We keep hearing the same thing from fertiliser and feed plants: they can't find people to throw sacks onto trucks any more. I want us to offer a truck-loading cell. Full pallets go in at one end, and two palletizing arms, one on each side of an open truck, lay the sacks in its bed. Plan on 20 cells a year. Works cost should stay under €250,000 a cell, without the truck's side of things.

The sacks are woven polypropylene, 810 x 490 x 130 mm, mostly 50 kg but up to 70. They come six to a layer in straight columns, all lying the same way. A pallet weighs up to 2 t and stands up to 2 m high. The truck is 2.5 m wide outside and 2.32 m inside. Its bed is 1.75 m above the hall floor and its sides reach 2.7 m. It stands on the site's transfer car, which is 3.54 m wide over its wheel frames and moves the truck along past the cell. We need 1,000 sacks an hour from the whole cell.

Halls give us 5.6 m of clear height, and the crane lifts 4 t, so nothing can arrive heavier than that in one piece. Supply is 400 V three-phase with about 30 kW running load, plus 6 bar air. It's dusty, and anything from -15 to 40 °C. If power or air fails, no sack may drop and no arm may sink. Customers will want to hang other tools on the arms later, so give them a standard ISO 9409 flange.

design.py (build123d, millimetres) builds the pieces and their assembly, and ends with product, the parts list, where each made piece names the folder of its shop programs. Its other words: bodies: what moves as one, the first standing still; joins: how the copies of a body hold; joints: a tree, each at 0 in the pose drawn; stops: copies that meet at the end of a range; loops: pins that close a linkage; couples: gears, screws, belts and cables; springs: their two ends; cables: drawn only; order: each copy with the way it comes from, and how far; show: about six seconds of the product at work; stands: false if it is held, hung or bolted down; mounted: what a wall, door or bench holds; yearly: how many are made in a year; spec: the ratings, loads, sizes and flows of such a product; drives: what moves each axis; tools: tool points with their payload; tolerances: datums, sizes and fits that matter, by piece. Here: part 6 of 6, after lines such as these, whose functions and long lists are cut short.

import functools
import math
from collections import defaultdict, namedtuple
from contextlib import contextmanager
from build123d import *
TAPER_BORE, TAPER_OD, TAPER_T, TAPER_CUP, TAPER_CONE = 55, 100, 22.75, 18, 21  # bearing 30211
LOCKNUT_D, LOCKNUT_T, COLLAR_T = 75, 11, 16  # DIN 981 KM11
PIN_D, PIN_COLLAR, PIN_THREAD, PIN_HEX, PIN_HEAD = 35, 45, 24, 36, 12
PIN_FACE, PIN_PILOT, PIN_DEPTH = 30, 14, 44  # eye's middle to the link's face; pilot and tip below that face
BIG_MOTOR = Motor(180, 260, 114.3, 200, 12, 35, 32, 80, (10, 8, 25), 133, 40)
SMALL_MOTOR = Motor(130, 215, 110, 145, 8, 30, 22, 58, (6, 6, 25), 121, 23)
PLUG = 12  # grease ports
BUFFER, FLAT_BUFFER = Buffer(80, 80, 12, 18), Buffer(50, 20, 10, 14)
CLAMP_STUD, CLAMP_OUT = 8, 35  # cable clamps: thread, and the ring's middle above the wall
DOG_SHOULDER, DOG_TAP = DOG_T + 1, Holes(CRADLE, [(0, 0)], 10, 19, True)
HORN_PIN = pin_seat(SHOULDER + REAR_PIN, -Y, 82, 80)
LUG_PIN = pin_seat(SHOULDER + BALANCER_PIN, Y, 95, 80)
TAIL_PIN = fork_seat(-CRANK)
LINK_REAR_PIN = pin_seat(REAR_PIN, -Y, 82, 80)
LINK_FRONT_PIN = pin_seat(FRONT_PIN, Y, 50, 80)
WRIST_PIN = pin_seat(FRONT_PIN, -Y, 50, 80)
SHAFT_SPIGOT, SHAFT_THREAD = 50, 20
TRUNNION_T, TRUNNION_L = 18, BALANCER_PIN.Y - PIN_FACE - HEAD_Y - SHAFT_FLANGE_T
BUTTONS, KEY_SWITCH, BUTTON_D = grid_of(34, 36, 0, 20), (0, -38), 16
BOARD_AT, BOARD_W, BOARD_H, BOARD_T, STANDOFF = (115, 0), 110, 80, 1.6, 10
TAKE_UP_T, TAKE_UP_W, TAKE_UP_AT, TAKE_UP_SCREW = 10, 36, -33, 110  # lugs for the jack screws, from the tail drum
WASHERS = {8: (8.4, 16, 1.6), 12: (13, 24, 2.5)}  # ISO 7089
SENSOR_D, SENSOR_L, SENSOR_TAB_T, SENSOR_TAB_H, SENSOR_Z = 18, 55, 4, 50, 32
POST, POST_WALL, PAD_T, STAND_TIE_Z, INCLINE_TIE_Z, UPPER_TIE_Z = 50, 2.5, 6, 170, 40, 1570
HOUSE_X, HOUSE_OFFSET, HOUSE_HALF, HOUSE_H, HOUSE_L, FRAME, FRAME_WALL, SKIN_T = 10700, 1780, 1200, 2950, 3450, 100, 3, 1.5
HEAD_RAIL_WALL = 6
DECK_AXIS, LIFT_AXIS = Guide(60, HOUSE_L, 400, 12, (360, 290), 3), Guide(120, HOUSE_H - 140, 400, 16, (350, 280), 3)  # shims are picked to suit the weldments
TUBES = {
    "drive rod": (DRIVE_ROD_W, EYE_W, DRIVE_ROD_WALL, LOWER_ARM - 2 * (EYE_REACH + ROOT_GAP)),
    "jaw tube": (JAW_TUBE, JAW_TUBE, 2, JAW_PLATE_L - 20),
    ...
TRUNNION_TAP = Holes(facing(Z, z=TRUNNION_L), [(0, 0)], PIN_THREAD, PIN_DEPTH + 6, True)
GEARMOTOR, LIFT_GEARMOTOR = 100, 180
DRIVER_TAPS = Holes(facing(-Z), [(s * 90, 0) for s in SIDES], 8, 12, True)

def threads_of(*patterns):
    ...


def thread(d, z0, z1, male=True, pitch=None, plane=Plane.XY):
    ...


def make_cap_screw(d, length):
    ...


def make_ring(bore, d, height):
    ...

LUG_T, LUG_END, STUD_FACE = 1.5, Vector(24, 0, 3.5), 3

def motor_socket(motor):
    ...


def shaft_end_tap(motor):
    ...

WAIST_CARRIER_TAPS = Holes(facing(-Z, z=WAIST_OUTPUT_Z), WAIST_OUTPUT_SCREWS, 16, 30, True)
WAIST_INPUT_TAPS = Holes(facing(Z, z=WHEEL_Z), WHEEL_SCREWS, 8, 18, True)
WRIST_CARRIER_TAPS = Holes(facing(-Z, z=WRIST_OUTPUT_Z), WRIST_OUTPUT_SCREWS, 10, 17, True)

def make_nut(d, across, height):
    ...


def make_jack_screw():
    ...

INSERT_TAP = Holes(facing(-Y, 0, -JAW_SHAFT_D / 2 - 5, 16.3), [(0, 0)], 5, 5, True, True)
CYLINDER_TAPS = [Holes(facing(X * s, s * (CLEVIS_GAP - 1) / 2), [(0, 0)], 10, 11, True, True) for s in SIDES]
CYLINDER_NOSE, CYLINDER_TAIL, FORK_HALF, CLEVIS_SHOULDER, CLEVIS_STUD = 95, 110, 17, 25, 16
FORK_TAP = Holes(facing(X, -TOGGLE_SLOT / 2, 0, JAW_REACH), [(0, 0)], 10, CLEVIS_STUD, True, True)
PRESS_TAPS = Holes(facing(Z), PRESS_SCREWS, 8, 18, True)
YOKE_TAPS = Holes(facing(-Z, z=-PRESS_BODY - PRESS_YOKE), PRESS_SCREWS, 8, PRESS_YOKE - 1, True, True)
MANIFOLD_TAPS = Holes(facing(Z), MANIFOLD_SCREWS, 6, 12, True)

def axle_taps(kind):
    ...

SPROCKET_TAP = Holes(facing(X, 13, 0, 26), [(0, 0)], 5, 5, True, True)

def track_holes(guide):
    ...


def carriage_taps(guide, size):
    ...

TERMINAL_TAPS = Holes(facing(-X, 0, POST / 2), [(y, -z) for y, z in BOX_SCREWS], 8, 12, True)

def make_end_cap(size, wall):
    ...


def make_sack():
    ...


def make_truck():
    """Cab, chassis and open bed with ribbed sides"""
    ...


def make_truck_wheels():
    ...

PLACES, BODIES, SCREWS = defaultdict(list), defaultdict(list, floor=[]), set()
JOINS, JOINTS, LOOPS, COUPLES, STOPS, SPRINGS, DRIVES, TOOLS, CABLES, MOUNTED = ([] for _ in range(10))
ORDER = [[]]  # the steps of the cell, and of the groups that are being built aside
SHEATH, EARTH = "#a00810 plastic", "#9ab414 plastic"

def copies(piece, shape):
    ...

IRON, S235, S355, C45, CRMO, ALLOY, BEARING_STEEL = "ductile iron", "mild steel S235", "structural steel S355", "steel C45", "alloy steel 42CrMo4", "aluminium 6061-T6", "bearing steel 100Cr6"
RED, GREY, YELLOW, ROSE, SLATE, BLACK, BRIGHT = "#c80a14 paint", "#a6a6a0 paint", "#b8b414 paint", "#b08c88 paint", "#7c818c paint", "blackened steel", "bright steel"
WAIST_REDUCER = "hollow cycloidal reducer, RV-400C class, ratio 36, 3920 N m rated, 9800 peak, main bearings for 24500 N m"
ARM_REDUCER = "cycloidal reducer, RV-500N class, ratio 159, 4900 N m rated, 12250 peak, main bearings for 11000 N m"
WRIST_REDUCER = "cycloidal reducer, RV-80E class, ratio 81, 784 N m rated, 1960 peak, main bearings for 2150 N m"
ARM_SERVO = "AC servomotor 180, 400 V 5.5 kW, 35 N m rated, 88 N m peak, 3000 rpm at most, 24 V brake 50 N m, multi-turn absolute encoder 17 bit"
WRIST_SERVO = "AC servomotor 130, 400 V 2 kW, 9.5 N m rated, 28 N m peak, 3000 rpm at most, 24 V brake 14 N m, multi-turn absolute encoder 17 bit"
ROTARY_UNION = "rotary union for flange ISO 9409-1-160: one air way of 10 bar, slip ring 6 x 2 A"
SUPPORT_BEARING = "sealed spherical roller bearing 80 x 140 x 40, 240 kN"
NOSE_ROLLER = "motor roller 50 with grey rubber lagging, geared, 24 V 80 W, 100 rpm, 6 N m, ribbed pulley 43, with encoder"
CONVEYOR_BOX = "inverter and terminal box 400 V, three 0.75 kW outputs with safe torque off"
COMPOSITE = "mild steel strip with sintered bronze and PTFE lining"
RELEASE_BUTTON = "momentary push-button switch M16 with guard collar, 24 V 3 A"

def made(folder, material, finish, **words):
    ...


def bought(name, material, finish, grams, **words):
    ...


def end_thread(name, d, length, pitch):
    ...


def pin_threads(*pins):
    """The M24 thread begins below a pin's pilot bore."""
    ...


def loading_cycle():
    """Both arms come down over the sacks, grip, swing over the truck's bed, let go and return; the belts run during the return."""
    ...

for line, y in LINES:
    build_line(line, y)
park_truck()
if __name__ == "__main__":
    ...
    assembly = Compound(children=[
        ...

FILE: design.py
        *copies("Jack screw", make_jack_screw()),  # Jack screw
        *copies("Drum washer", make_ring(*WASHERS[12])),  # Drum washer
        *copies("Motor washer", make_ring(*WASHERS[8])),  # Motor washer
        *copies("Motor nut", make_nut(8, 13, 6.8)),  # Motor nut
        *copies("Small end cap", make_end_cap(POST, POST_WALL)),  # Small end cap
        *copies("Jaw tube cap", make_end_cap(*TUBES["jaw tube"][1:3])),  # Jaw tube cap
        *copies("Section end cap", make_end_cap(FRAME, HEAD_RAIL_WALL)),  # Section end cap
        *copies("Sack", make_sack()),  # Sack
        *copies("Truck", make_truck()),  # Truck
        *copies("Truck wheels", make_truck_wheels()),  # Truck wheels
        *copies("Cap screw M3x6", make_cap_screw(3, 6)),  # Cap screw M3x6
        *copies("Cap screw M4x10", make_cap_screw(4, 10)),  # Cap screw M4x10
        *copies("Cap screw M6x12", make_cap_screw(6, 12)),  # Cap screw M6x12
        *copies("Cap screw M6x16", make_cap_screw(6, 16)),  # Cap screw M6x16
        *copies("Cap screw M8x12", make_cap_screw(8, 12)),  # Cap screw M8x12
        *copies("Cap screw M8x16", make_cap_screw(8, 16)),  # Cap screw M8x16
        *copies("Cap screw M8x20", make_cap_screw(8, 20)),  # Cap screw M8x20
        *copies("Cap screw M8x30", make_cap_screw(8, 30)),  # Cap screw M8x30
        *copies("Cap screw M8x35", make_cap_screw(8, 35)),  # Cap screw M8x35
        *copies("Cap screw M8x40", make_cap_screw(8, 40)),  # Cap screw M8x40
        *copies("Cap screw M8x80", make_cap_screw(8, 80)),  # Cap screw M8x80
        *copies("Cap screw M8x100", make_cap_screw(8, 100)),  # Cap screw M8x100
        *copies("Cap screw M8x110", make_cap_screw(8, 110)),  # Cap screw M8x110
        *copies("Cap screw M10x25", make_cap_screw(10, 25)),  # Cap screw M10x25
        *copies("Cap screw M10x45", make_cap_screw(10, 45)),  # Cap screw M10x45
        *copies("Cap screw M10x80", make_cap_screw(10, 80)),  # Cap screw M10x80
        *copies("Cap screw M12x25", make_cap_screw(12, 25)),  # Cap screw M12x25
        *copies("Cap screw M12x35", make_cap_screw(12, 35)),  # Cap screw M12x35
        *copies("Cap screw M12x50", make_cap_screw(12, 50)),  # Cap screw M12x50
        *copies("Cap screw M12x90", make_cap_screw(12, 90)),  # Cap screw M12x90
        *copies("Cap screw M12x200", make_cap_screw(12, 200)),  # Cap screw M12x200
        *copies("Cap screw M16x30", make_cap_screw(16, 30)),  # Cap screw M16x30
        *copies("Cap screw M16x40", make_cap_screw(16, 40)),  # Cap screw M16x40
        *copies("Cap screw M16x50", make_cap_screw(16, 50)),  # Cap screw M16x50
        *copies("Cap screw M16x60", make_cap_screw(16, 60)),  # Cap screw M16x60
        *copies("Cap screw M16x140", make_cap_screw(16, 140)),  # Cap screw M16x140
        *copies("Cap screw M20x90", make_cap_screw(20, 90)),  # Cap screw M20x90
    ])

product = {
    "name": "Twin-arm sack truck-loading cell: four-axis palletizing robot arms with fork grippers",
    "yearly": 20,
    "pieces": {
        "Pedestal foot": made("pedestal_foot", S235, GREY),
        "Pedestal leg": made("pedestal_leg", S235, GREY),
        "Pedestal tie": made("pedestal_tie", S235, GREY),
        "Pedestal joist": made("pedestal_joist", S235, GREY),
        "Pedestal top": made("pedestal_top", S235, GREY),
        "Seat pad": made("seat_pad", S235, GREY),
        "Base": made("base", IRON, RED),
        "Stop dog": made("stop_dog", S355, RED),
        "Stop lug": made("stop_lug", S355, RED),
        "Turret": made("turret", IRON, RED, threads=pin_threads(HORN_PIN, LUG_PIN)),
        "Lower arm": made("lower_arm", IRON, RED),
        "Elbow link": made("elbow_link", IRON, RED, threads=pin_threads(LINK_REAR_PIN, LINK_FRONT_PIN)),
        "Crank": made("crank", IRON, RED, threads=pin_threads(TAIL_PIN)),
        "Forearm": made("forearm", IRON, RED, threads=pin_threads(TAIL_PIN)),
        "Wrist housing": made("wrist_housing", "aluminium A356", RED, threads=pin_threads(WRIST_PIN)),
        "Centre gear": made("centre_gear", "case-hardening steel 16MnCr5", "ground steel"),
        "Pinion": made("pinion", "case-hardening steel 16MnCr5", "ground steel"),
        "Cable sleeve": made("cable_sleeve", C45, BLACK),
        "Tool flange": made("tool_flange", C45, BLACK),
        "Elbow sleeve": made("elbow_sleeve", C45, BLACK),
        "Wrist sleeve": made("wrist_sleeve", C45, BLACK),
        "Elbow collar": made("elbow_collar", C45, BLACK),
        "Elbow spacer": made("elbow_spacer", C45, BLACK),
        "Nose spacer": made("nose_spacer", C45, BLACK),
        "Link spacer": made("link_spacer", C45, BLACK),
        "Crank journal": made("crank_journal", C45, BLACK),
        "Pin spacer": made("pin_spacer", C45, BLACK),
        "Balancer piston": made("balancer_piston", C45, BLACK),
        "Motor cover": made("motor_cover", C45, RED),
        "Toggle bar": made("toggle_bar", ALLOY, RED),
        "Wrist adapter": made("wrist_adapter", ALLOY, RED),
        "Gripper beam": made("gripper_beam", ALLOY, RED),
        "Clamshell rail": made("clamshell_rail", ALLOY, RED),
        "Hold-down plate": made("hold_down_plate", ALLOY, RED),
        "Hold-down pad": made("hold_down_pad", "rubber", "#a00810 rubber"),
        "Elbow shaft": made("elbow_shaft", CRMO, BLACK, threads=[end_thread("elbow shaft", TAPER_BORE, SHAFT_THREAD, 2)]),
        "Wrist shaft": made("wrist_shaft", CRMO, BLACK, threads=[end_thread("wrist shaft", TAPER_BORE, SHAFT_THREAD, 2)]),
        "Rod pin": made("rod_pin", CRMO, RED, threads=[end_thread("rod pin", PIN_THREAD, PIN_DEPTH - PIN_PILOT - 1, 3)]),
        "Fork pin": made("fork_pin", CRMO, RED, threads=[end_thread("fork pin", PIN_THREAD, PIN_DEPTH - PIN_PILOT - 1, 3)]),
        "Balancer trunnion": made("balancer_trunnion", CRMO, RED, threads=[thread(PIN_THREAD, TRUNNION_L - PIN_PILOT - 2, TRUNNION_L - TRUNNION_TAP.depth, False)]),
        "Rod eye": made("rod_eye", S355, RED),
        "Balancer eye": made("balancer_eye", S355, RED),
        "Drive rod eye": made("drive_rod_eye", S355, RED),
        "Drive rod": made("drive_rod", S355, RED),
        "Lower levelling rod": made("lower_levelling_rod", S355, RED),
        "Upper levelling rod": made("upper_levelling_rod", S355, RED),
        "Balancer can": made("balancer_can", S355, RED),
        "Balancer head": made("balancer_head", S355, RED),
        "Balancer gland": made("balancer_gland", S355, RED),
        "Balancer rod": made("balancer_rod", S355, "chrome"),
        "Balancer spring": made("balancer_spring", "spring steel", BLACK),
        "Inner balancer spring": made("inner_balancer_spring", "spring steel", BLACK),
        "Connector plate": made("connector_plate", S235, RED),
        "Valve bracket": made("valve_bracket", S235, RED),
        "Jaw plate": made("jaw_plate", S235, RED),
        "Jaw tube": made("jaw_tube", S235, RED),
        "Jaw arm": made("jaw_arm", S235, RED),
        "Jaw lever": made("jaw_lever", S235, RED),
        "Toggle crank": made("toggle_crank", S235, RED),
        "Toggle link": made("toggle_link", S235, RED),
        "Cylinder bridge": made("cylinder_bridge", S235, RED),
        "Cylinder clevis": made("cylinder_clevis", S235, RED),
        "Jaw shaft": made("jaw_shaft", CRMO, BLACK),
        "Tine": made("tine", "stainless steel 304", RED),
        "Brake board": made("brake_board", "FR4", "green plastic"),
        "Stand pad": made("stand_pad", S235, ROSE),
        "Pick leg": made("pick_leg", S235, ROSE),
        "Low leg": made("low_leg", S235, ROSE),
        "Long incline leg": made("long_incline_leg", S235, ROSE),
        "Middle incline leg": made("middle_incline_leg", S235, ROSE),
        "Short incline leg": made("short_incline_leg", S235, ROSE),
        "Cross tie": made("cross_tie", S235, ROSE),
        "Pick tie": made("pick_tie", S235, ROSE),
        "Incline tie": made("incline_tie", S235, ROSE),
        "End tie": made("end_tie", S235, ROSE),
        "Middle tie": made("middle_tie", S235, ROSE),
        "Pick channel": made("pick_channel", S235, YELLOW),
        "Incline channel": made("incline_channel", S235, YELLOW),
        "Low channel": made("low_channel", S235, YELLOW),
        "Tail channel": made("tail_channel", S235, YELLOW),
        "Motor plate": made("motor_plate", S235, YELLOW),
        "End stop": made("end_stop", S235, YELLOW),
        "Take-up lug": made("take_up_lug", S235, YELLOW),
        "Torque plate": made("torque_plate", S235, YELLOW),
        "Roller hanger": made("roller_hanger", S235, YELLOW),
        "Sensor tab": made("sensor_tab", S235, YELLOW),
        "Bed bearer": made("bed_bearer", S235, YELLOW),
        "Incline bed": made("incline_bed", S235, YELLOW),
        "Low bed": made("low_bed", S235, YELLOW),
        "Side guide": made("side_guide", S235, GREY),
        "Guide bracket": made("guide_bracket", S235, GREY),
        "Housing pad": made("housing_pad", S235, SLATE),
        "Housing post": made("housing_post", S235, SLATE),
        "Lift post": made("lift_post", S235, SLATE),
        "Housing head rail": made("housing_head_rail", S235, SLATE),
        "Housing side rail": made("housing_side_rail", S235, SLATE),
        "Housing short rail": made("housing_short_rail", S235, SLATE),
        "Housing cross rail": made("housing_cross_rail", S235, SLATE),
        "Sill block": made("sill_block", S235, SLATE),
        "Cross channel": made("cross_channel", S235, SLATE),
        "Cross bed bearer": made("cross_bed_bearer", S235, SLATE),
        "Cross bed": made("cross_bed", S235, SLATE),
        "Platform beam": made("platform_beam", S235, SLATE),
        "Platform riser": made("platform_riser", S235, SLATE),
        "Platform bearer": made("platform_bearer", S235, SLATE),
        "Outrigger": made("outrigger", S235, SLATE),
        "Outrigger brace": made("outrigger_brace", S235, SLATE),
        "Deck tie": made("deck_tie", S235, SLATE),
        "Side panel": made("side_panel", S235, "#c6c09c paint"),
        "End panel": made("end_panel", S235, "#c6c09c paint"),
        "Upper panel": made("upper_panel", S235, "#c6c09c paint"),
        "Chute panel": made("chute_panel", S235, "#c6c09c paint"),
        "Tall panel": made("tall_panel", S235, "#c6c09c paint"),
        "Deck bar": made("deck_bar", S235, GREY),
        "Deck shim": made("deck_shim", S235, "zinc steel"),
        "Track post": made("track_post", S235, "#78c078 paint"),
        "Platform rim": made("platform_rim", S235, "#3c6c30 paint"),
        "Platform cheek": made("platform_cheek", S235, "#4a4a94 paint"),
        "Lift shim": made("lift_shim", S235, "zinc steel"),
        "Platform plate": made("platform_plate", S235, "#4c504c paint"),
        "Waist reducer case": bought(WAIST_REDUCER, "steel", BLACK, 58000),
        "Waist reducer carrier": bought(WAIST_REDUCER, "steel", BRIGHT, 52000, threads=threads_of(WAIST_CARRIER_TAPS)),
        "Waist reducer input": bought(WAIST_REDUCER, "steel", BRIGHT, 5000, threads=threads_of(WAIST_INPUT_TAPS)),
        "Arm reducer case": bought(ARM_REDUCER, "steel", BLACK, 24000),
        "Arm reducer carrier": bought(ARM_REDUCER, "steel", BRIGHT, 32500),
        "Arm reducer input": bought(ARM_REDUCER, "steel", BRIGHT, 550),
        "Wrist reducer case": bought(WRIST_REDUCER, "steel", RED, 6600),
        "Wrist reducer carrier": bought(WRIST_REDUCER, "steel", BRIGHT, 6300, threads=threads_of(WRIST_CARRIER_TAPS)),
        "Wrist reducer input": bought(WRIST_REDUCER, "steel", BRIGHT, 250),
        "Arm servomotor": bought(ARM_SERVO, "aluminium", RED, 20000, threads=[thread(BIG_MOTOR.socket, 0, 10, True, 1.5, motor_socket(BIG_MOTOR))]),
        "Arm servomotor rotor": bought(ARM_SERVO, "steel", BRIGHT, 8000, threads=threads_of(shaft_end_tap(BIG_MOTOR))),
        "Arm motor key": bought("feather key 10 x 8 x 25, round ends, supplied with the motor", C45, BRIGHT, 14),
        "Arm gear washer": bought("shaft end washer 8.4 x 44 x 3", "steel", BRIGHT, 34),
        "Wrist servomotor": bought(WRIST_SERVO, "aluminium", RED, 7000, threads=[thread(SMALL_MOTOR.socket, 0, 10, True, 1, motor_socket(SMALL_MOTOR))]),
        "Wrist servomotor rotor": bought(WRIST_SERVO, "steel", BRIGHT, 2800, threads=threads_of(shaft_end_tap(SMALL_MOTOR))),
        "Wrist motor key": bought("feather key 6 x 6 x 25, round ends, supplied with the motor", C45, BRIGHT, 7),
        "Wrist gear washer": bought("shaft end washer 8.4 x 32 x 3", "steel", BRIGHT, 18),
        "Waist O-ring": bought("O-ring 390 x 4, NBR 70", "rubber NBR", "black rubber", 20),
        "Cover O-ring": bought("O-ring 270 x 4, NBR 70", "rubber NBR", "black rubber", 14),
        "Wrist O-ring": bought("O-ring 178 x 4, NBR 70", "rubber NBR", "black rubber", 9),
        "Sleeve O-ring": bought("O-ring 68 x 4, NBR 70", "rubber NBR", "black rubber", 3),
        "Sleeve seal": bought("rotary shaft seal 75 x 95 x 10, type A, NBR", "rubber NBR", "black rubber", 45),
        "Pivot seal": bought("rotary shaft seal 70 x 100 x 10, type A, NBR", "rubber NBR", "black rubber", 60),
        "Taper bearing cup": bought("tapered roller bearing 55 x 100 x 22.75 (ISO 355 3DB), 90 kN", BEARING_STEEL, BRIGHT, 231),
        "Taper bearing cone": bought("tapered roller bearing 55 x 100 x 22.75 (ISO 355 3DB), 90 kN", BEARING_STEEL, BRIGHT, 469),
        "Eye bearing outer ring": bought("sealed double-row taper roller bearing 35 x 65 x 35, 68 kN", BEARING_STEEL, BRIGHT, 220),
        "Eye bearing inner ring": bought("sealed double-row taper roller bearing 35 x 65 x 35, 68 kN", BEARING_STEEL, BRIGHT, 240),
        "Support bearing outer ring": bought(SUPPORT_BEARING, BEARING_STEEL, BRIGHT, 900),
        "Support bearing inner ring": bought(SUPPORT_BEARING, BEARING_STEEL, BRIGHT, 1500),
        "Wear ring": bought("piston guide band 10 x 1.5 from the roll, bronze-filled PTFE", "PTFE", "brown plastic", 24, flexible=True),
        "Circlip": bought("bore circlip DIN 472 65 x 2.5", "spring steel", BLACK, 18, flexible=True),
        "Locknut": bought("self-locking bearing locknut KM11, M55 x 2", "steel", RED, 160, threads=[thread(TAPER_BORE, 0, LOCKNUT_T, False, 2)]),
        "Balancer bush": bought("flanged composite bush 35 x 39 x 26, flange 47", COMPOSITE, "tin-plated steel", 52),
        "Toggle bush": bought("self-lubricating polymer bush 12 x 14 x 15, bore E10 once pressed in, 80 MPa", "PA6-GF30", "dark grey plastic", 0.8),
        "Toggle pin": bought("hardened dowel pin ISO 8734 12 x 32, 60 HRC, ground", BEARING_STEEL, "ground steel", 28),
        "Arm face O-ring": bought("O-ring 130 x 4, NBR 70", "rubber NBR", "black rubber", 6),
        "Wrist face O-ring": bought("O-ring 118 x 4, NBR 70", "rubber NBR", "black rubber", 6),
        "Servo lead plug": bought("keyed hybrid plug M23, 630 V 30 A, with earth contact and cord grip", "brass", RED, 110, threads=[thread(SMALL_MOTOR.socket, 0, 10.5, False, 1)]),
        "Arm motor plug": bought("keyed hybrid plug M40, 630 V 70 A, with earth contact and cord grip", "zinc", RED, 420, threads=[thread(BIG_MOTOR.socket, 0, 10.5, False, 1.5)]),
        "Harness clamp": bought("two-part lined cable clamp 26 on a stud M8, thread lock", "steel", RED, 67, threads=[thread(CLAMP_STUD, 2, -14)]),
        "Lead clamp": bought("two-part lined cable clamp 13 on a stud M8, thread lock", "steel", RED, 54, threads=[thread(CLAMP_STUD, 2, -14)]),
        "Grommet": bought("rubber grommet for a hole of 100 in a wall of 18", "rubber NBR", "black rubber", 90),
        "Edge trim": bought("rubber edge trim for a plate of 30, from the roll, 940 long", "rubber NBR", "black rubber", 160),
        "Earth lug": bought("bare ring terminal 6 mm2, M6, for the protective earth", "copper", "tin-plated steel", 4),
        "Wrist grease plug": {"bought": "ISO4026 M8x8"},
        "Rotary union ring": bought(ROTARY_UNION, "aluminium", RED, 1600),
        "Rotary union rotor": bought(ROTARY_UNION, "aluminium", RED, 3600),
        "Grease plug": bought("screw plug M12 with sealing collar, hexagon socket 6", "steel", "zinc steel", 13, threads=[thread(PLUG, 0, -12)]),
        "Buffer": bought("polyurethane stop buffer 80 x 80, 90 Shore A, on a steel plate with stud M12", "polyurethane", SHEATH, 450, threads=[thread(BUFFER.stud, 0, -BUFFER.reach)]),
        "Flat buffer": bought("polyurethane stop buffer 50 x 20, 95 Shore A, on a steel plate with stud M10", "polyurethane", SHEATH, 80, threads=[thread(FLAT_BUFFER.stud, 0, -FLAT_BUFFER.reach)]),
        "Dog screw": bought("shoulder screw 12 x 16, M10, ISO 7379, 12.9, thread lock", "steel", BLACK, 40, threads=[thread(10, -DOG_SHOULDER, -DOG_SHOULDER - CLEVIS_STUD)]),
        "Set screw": {"bought": "ISO4026 M5x5"},
        "Base dowel": {"bought": "ISO2338 16x50"},
        "Flange dowel": {"bought": "ISO2338 10x70"},
        "Harness socket": bought("modular heavy-duty connector, bulkhead size 24B, keyed: 40 A power, signal and air modules", "aluminium", GREY, 380),
        "Brake release button": bought(RELEASE_BUTTON, "stainless steel 304", BRIGHT, 14, threads=[thread(BUTTON_D, 0, -18, True, 1)]),
        "Release key switch": bought("key switch M16, 24 V 5 A; the key comes out only when it is off", "stainless steel 304", BRIGHT, 25, threads=[thread(BUTTON_D, 0, -18, True, 1)]),
        "Button nut": bought("panel nut M16 x 1", "brass", BRIGHT, 3, threads=[thread(BUTTON_D, 0, 3, False, 1)]),
        "Standoff": bought("hexagon standoff M3 x 10, male-female, brass", "brass", "brass", 2, threads=[thread(3, 0, -5), thread(3, STANDOFF, STANDOFF - 7, False)]),
        "Pillow block": bought("cast plummer block with ball bearing insert and set screw, bore 25, 14 kN", "cast iron", RED, 600),
        "Pillow block insert": bought("cast plummer block with ball bearing insert and set screw, bore 25, 14 kN", BEARING_STEEL, BRIGHT, 200, threads=threads_of(INSERT_TAP)),
        "Spring pin": bought("slotted spring pin ISO 8752 8 x 50", "spring steel", BLACK, 12),
        "Jaw cylinder": bought("round air cylinder 50 x 125, centre trunnions, adjustable rod clevis, end cushions, reed switches, 990 N pull at 6 bar", "aluminium", RED, 900, threads=threads_of(*CYLINDER_TAPS)),
        "Jaw cylinder rod": bought("round air cylinder 50 x 125, centre trunnions, adjustable rod clevis, end cushions, reed switches, 990 N pull at 6 bar", "steel", "chrome", 550, threads=threads_of(FORK_TAP)),
        "Trunnion pin": bought("screw-in trunnion pin 12, M10, thread lock, supplied with the cylinder", "steel", BLACK, 29, threads=[thread(10, -5, -15)]),
        "Clevis screw": bought("shoulder screw 12 x 25, M10, ISO 7379, 12.9, thread lock", "steel", BLACK, 48, threads=[thread(10, -CLEVIS_SHOULDER, -CLEVIS_SHOULDER - CLEVIS_STUD)]),
        "Hold-down cylinder": bought("guided air cylinder 40 x 100, reed switches, 750 N at 6 bar", "aluminium", RED, 1700, threads=threads_of(PRESS_TAPS)),
        "Hold-down cylinder rod": bought("guided air cylinder 40 x 100, reed switches, 750 N at 6 bar", "steel", RED, 1000, threads=threads_of(YOKE_TAPS)),
        "Valve manifold": bought("valve terminal: four 5/2 double solenoid valves 24 V, check valves, pressure switch", "aluminium", RED, 1300, threads=threads_of(MANIFOLD_TAPS)),

        "Pick roller axle": bought("conveyor roller 80, PVC sleeve, ball bearings, double sprocket 06B of 18 teeth", "steel", BRIGHT, 1300, threads=threads_of(*axle_taps("pick"))),
        "Pick roller": bought("conveyor roller 80, PVC sleeve, ball bearings, double sprocket 06B of 18 teeth", "steel", "#0aa00f plastic", 3600),
        "Head roller axle": bought("conveyor roller 80, PVC sleeve, ball bearings, a sprocket 06B of 18 teeth at each end", "steel", BRIGHT, 1300, threads=threads_of(*axle_taps("pick"))),
        "Head roller": bought("conveyor roller 80, PVC sleeve, ball bearings, a sprocket 06B of 18 teeth at each end", "steel", "#0aa00f plastic", 3700),
        "Drum motor axle": bought("drum motor 113 x 750, geared, 400 V 0.75 kW, 0.6 m/s, shaft flats 20, with encoder", "steel", BRIGHT, 13000, threads=threads_of(*axle_taps("drum"))),
        "Drum motor shell": bought("drum motor 113 x 750, geared, 400 V 0.75 kW, 0.6 m/s, shaft flats 20, with encoder", "steel", BRIGHT, 7000),
        "Drum axle": bought("idler drum 113 x 750 on ball bearings", "steel", BRIGHT, 3600, threads=threads_of(*axle_taps("drum"))),
        "Drum shell": bought("idler drum 113 x 750 on ball bearings", "steel", BRIGHT, 7000),
        "Wide drum motor axle": bought("drum motor 113 x 1450, geared, 400 V 0.75 kW, 0.6 m/s, shaft flats 20, with encoder", "steel", BRIGHT, 15000, threads=threads_of(*axle_taps("cross"))),
        "Wide drum motor shell": bought("drum motor 113 x 1450, geared, 400 V 0.75 kW, 0.6 m/s, shaft flats 20, with encoder", "steel", BRIGHT, 14000),
        "Wide drum axle": bought("idler drum 113 x 1450 on ball bearings", "steel", BRIGHT, 6200, threads=threads_of(*axle_taps("cross"))),
        "Wide drum shell": bought("idler drum 113 x 1450 on ball bearings", "steel", BRIGHT, 14000),
        "Deck roller axle": bought("conveyor roller 50 x 3, plated, ball bearings, ribbed pulley 43", "steel", BRIGHT, 3200, threads=threads_of(*axle_taps("deck"))),
        "Deck roller": bought("conveyor roller 50 x 3, plated, ball bearings, ribbed pulley 43", "steel", "chrome", 8000),
        "Deck motor roller axle": bought("motor roller 50, geared, 24 V 80 W, 100 rpm, 6 N m, ribbed pulley 43, with encoder", "steel", BRIGHT, 4200, threads=threads_of(*axle_taps("deck"))),
        "Deck motor roller": bought("motor roller 50, geared, 24 V 80 W, 100 rpm, 6 N m, ribbed pulley 43, with encoder", "steel", "chrome", 8000),
        "Nose roller axle": bought(NOSE_ROLLER, "steel", BRIGHT, 4200, threads=threads_of(*axle_taps("deck"))),
        "Nose roller": bought(NOSE_ROLLER, "steel", "#c4c4c4 plastic", 8000),
        "Deck belt": bought("elastic ribbed belt 4PJ, 450 long", "rubber", "black rubber", 16),
        "Roller driver": bought("driver box for four motor rollers, 24 V, 10 A each, fieldbus", "aluminium", GREY, 900, threads=threads_of(DRIVER_TAPS)),
        "Return roller axle": bought("return roller 50 x 750 on ball bearings", "steel", BRIGHT, 1200, threads=threads_of(*axle_taps("return"))),
        "Return roller": bought("return roller 50 x 750 on ball bearings", "steel", BRIGHT, 2700),
        "Low belt": bought("low conveyor belt, 3 mm smooth PVC on fabric, spliced", "fabric", "#0aa00f plastic", 36000),
        "Incline belt": bought("incline conveyor belt, 3 mm rough-top PVC on fabric, spliced", "fabric", "#0aa00f plastic", 9000),
        "Cross belt": bought("cross conveyor belt, 3 mm rough-top PVC on fabric, spliced", "fabric", "#3c4630 plastic", 26000),
        "Roller chain": bought("roller chain 06B, 42 links", "steel", BLACK, 165),
        "Drive chain": bought("roller chain 06B, 84 links", "steel", BLACK, 330),
        "Drive sprocket": bought("chain wheel 06B, 18 teeth, hub with set screw", C45, BLACK, 100, threads=threads_of(SPROCKET_TAP)),
        "Gearmotor": bought("three-phase induction worm gear motor 400 V 0.37 kW, 140 rpm, 22 N m, with brake and encoder", "aluminium", RED, 7000),
        "Gearmotor shaft": bought("three-phase induction worm gear motor 400 V 0.37 kW, 140 rpm, 22 N m, with brake and encoder", "steel", BRIGHT, 1200),
        "Lift gearmotor": bought("three-phase induction bevel gear motor 400 V 3 kW, 18 rpm, 1250 N m, splined shaft, with brake and encoder", "aluminium", SLATE, 46000),
        "Lift gearmotor shaft": bought("three-phase induction bevel gear motor 400 V 3 kW, 18 rpm, 1250 N m, splined shaft, with brake and encoder", "steel", BRIGHT, 7000),
        "Deck track": bought("rack and pinion linear axis 60 x 3450, roller carriage, end stops", "steel", "#a8a4c0 paint", 92000),
        "Deck carriage": bought("rack and pinion linear axis 60 x 3450, roller carriage, end stops", "steel", GREY, 11000, threads=threads_of(*carriage_taps(DECK_AXIS, GEARMOTOR))),
        "Deck pinion": bought("rack and pinion linear axis 60 x 3450, roller carriage, end stops", "steel", BRIGHT, 400),
        "Lift track": bought("rack and pinion lifting column 120 x 2810, roller carriage, splined pinion in its own bearings, fall catch, end stops", "steel", SLATE, 110000, threads=threads_of(track_holes(LIFT_AXIS))),
        "Lift carriage": bought("rack and pinion lifting column 120 x 2810, roller carriage, splined pinion in its own bearings, fall catch, end stops", "steel", GREY, 45000, threads=threads_of(*carriage_taps(LIFT_AXIS, LIFT_GEARMOTOR))),
        "Lift pinion": bought("rack and pinion lifting column 120 x 2810, roller carriage, splined pinion in its own bearings, fall catch, end stops", "steel", BRIGHT, 3500),
        "Terminal box": bought(CONVEYOR_BOX, "steel", YELLOW, 6000, threads=threads_of(TERMINAL_TAPS)),
        "Inverter case": bought(CONVEYOR_BOX, "aluminium", "#6c7670 paint", 7000),
        "Depalletizer box": bought("inverter cabinet 400 V 25 A with door and main switch, three outputs with safe torque off and brake relays, 24 V 40 A supply", "steel", SLATE, 75000),
        "Truck deck": bought("deck of the transfer car that the truck stands on", "steel", "#14806c paint", 9000000, prop=True),
        "Bollard": bought("concrete-filled steel guard post 160 x 900", "steel", YELLOW, 55000, prop=True),
        "Bogie": bought("bogie frame of the transfer car", "steel", "#6c3418 paint", 250000, prop=True),
        "Ramp": bought("drive-on ramp of the transfer car", "steel", "#a4a4ac paint", 600000, prop=True),
        "Photo-eye": bought("diffuse photoelectric sensor M18 x 1, 24 V, PNP, range adjustable to 2 m, with M12 plug", "brass", BRIGHT, 55, threads=[thread(SENSOR_D, 0, -40, True, 1)]),
        "Sensor nut": bought("panel nut M18 x 1", "brass", BRIGHT, 7, threads=[thread(SENSOR_D, 0, 4, False, 1)]),
        "Earth stud": bought("weld-on earthing stud M6 x 10 with a contact face of 16, masked in painting", S235, BRIGHT, 7, threads=[thread(6, STUD_FACE, STUD_FACE + 10)]),
        "Earth nut": {"bought": "ISO4032 M6"},
        "Take-up nut": {"bought": "ISO4032 M10"},
        "Jack screw": {"bought": f"ISO4017 M10x{TAKE_UP_SCREW}"},
        "Drum washer": {"bought": "ISO7089 M12"},
        "Motor washer": {"bought": "ISO7089 M8"},
        "Motor nut": {"bought": "ISO4032 M8"},
        "Small end cap": bought("ribbed end cap for square hollow section 50 x 2.5", "HDPE", "dark grey plastic", 16),
        "Jaw tube cap": bought("ribbed end cap for square hollow section 30 x 2", "HDPE", "#c80a14 plastic", 8),
        "Section end cap": bought("ribbed end cap for square hollow section 100 x 6", "HDPE", "dark grey plastic", 60),
        "Sack": bought("filled sack of woven polypropylene, 50 kg", "fabric", "#8c8a08 plastic", 50000, prop=True),
        "Truck": bought("open truck", "steel", "#0a6688 paint", 9000000, prop=True),
        "Truck wheels": bought("truck axle with its wheels", "steel", "#22282e paint", 600000, prop=True),
        **{f"Cap screw M{d}x{length}": {"bought": f"ISO4762 M{d}x{length}"} for d, length in sorted(SCREWS)},  # class 12.9, with thread lock
    },
    "bodies": BODIES,
    "joins": JOINS,  # welds are MAG fillets, backed butt welds on the rods, TIG with 309L on the tines, and stitched on panels and beds
    # Buffers stand 1 to 4 degrees past both ends of axes 2 and 3, and just past both ends of the elbow; the dog stops axis 1. Axis 4 has a rotary union and needs no stop.
    "joints": JOINTS,
    "loops": LOOPS,
    "couples": COUPLES,
    "stops": STOPS,
    "springs": SPRINGS,
    "drives": DRIVES,
    "tools": TOOLS,
    # Each arm's cabinet (400 V three-phase, 12 kVA) is left out; its leads end at the two sockets in the base.
    #   400 V from four servo drives, 17 A rated and 40 A peak to axes 1 to 3 (M40 plugs), 6 and 18 A to axis 4 (M23): upper socket, one hybrid cable to each motor.
    #   Encoders, 5 V 0.2 A each: a screened pair in the same cable, to the drive's feedback input.
    #   Brakes, 24 V 1.1 A each: from the drives' brake outputs through the lower socket and the brake board to a pair in the same cable.
    #   Release buttons: guarded; they switch the board's fused 24 V 5 A rail to one brake each, and only while the key switch is turned. A 33 V clamp lets each brake fall in at once.
    #   Gripper, 24 V 1 A and fieldbus: lower socket, slip ring, valve terminal. The terminal also reads the reed switches, whose leads lie along the air tubes
    # Conveyors, 400 V 6 A: three inverters in the yellow box, one cable each to the pick gearmotor and the two drum motors.
    # Depalletizer, 400 V 25 A and 24 V 40 A: inverters in its own box to cross belt, deck and lift; 24 V to the roller driver with its four motor rollers.
    # Both boxes are fed from a floor duct, behind breakers of 10 and 32 A in the cabinet; a second cable brings fieldbus and stop circuit. Base, stands and housing each have an earth wire on a screw or stud of its own.
    # The fence is the site's. Its stop buttons and gates make all drives brake to rest and close their spring brakes, and then work their safe torque-off inputs.
    "cables": CABLES,  # the ties along stands and housing aren't drawn
    "order": ORDER[0],  # frames are painted between their last weld and their first bought part, and the harness is drawn in before the connector plate closes
    "show": loading_cycle(),
    "tolerances": {"together": [["Jaw shaft", "Jaw arm"], ["Jaw shaft", "Jaw lever"]]},
    "stands": False,
    "mounted": MOUNTED,
    "spec": {"grams": 11300000, "volts": 400, "watts": 30000, "celsius": [-15, 40]},
}
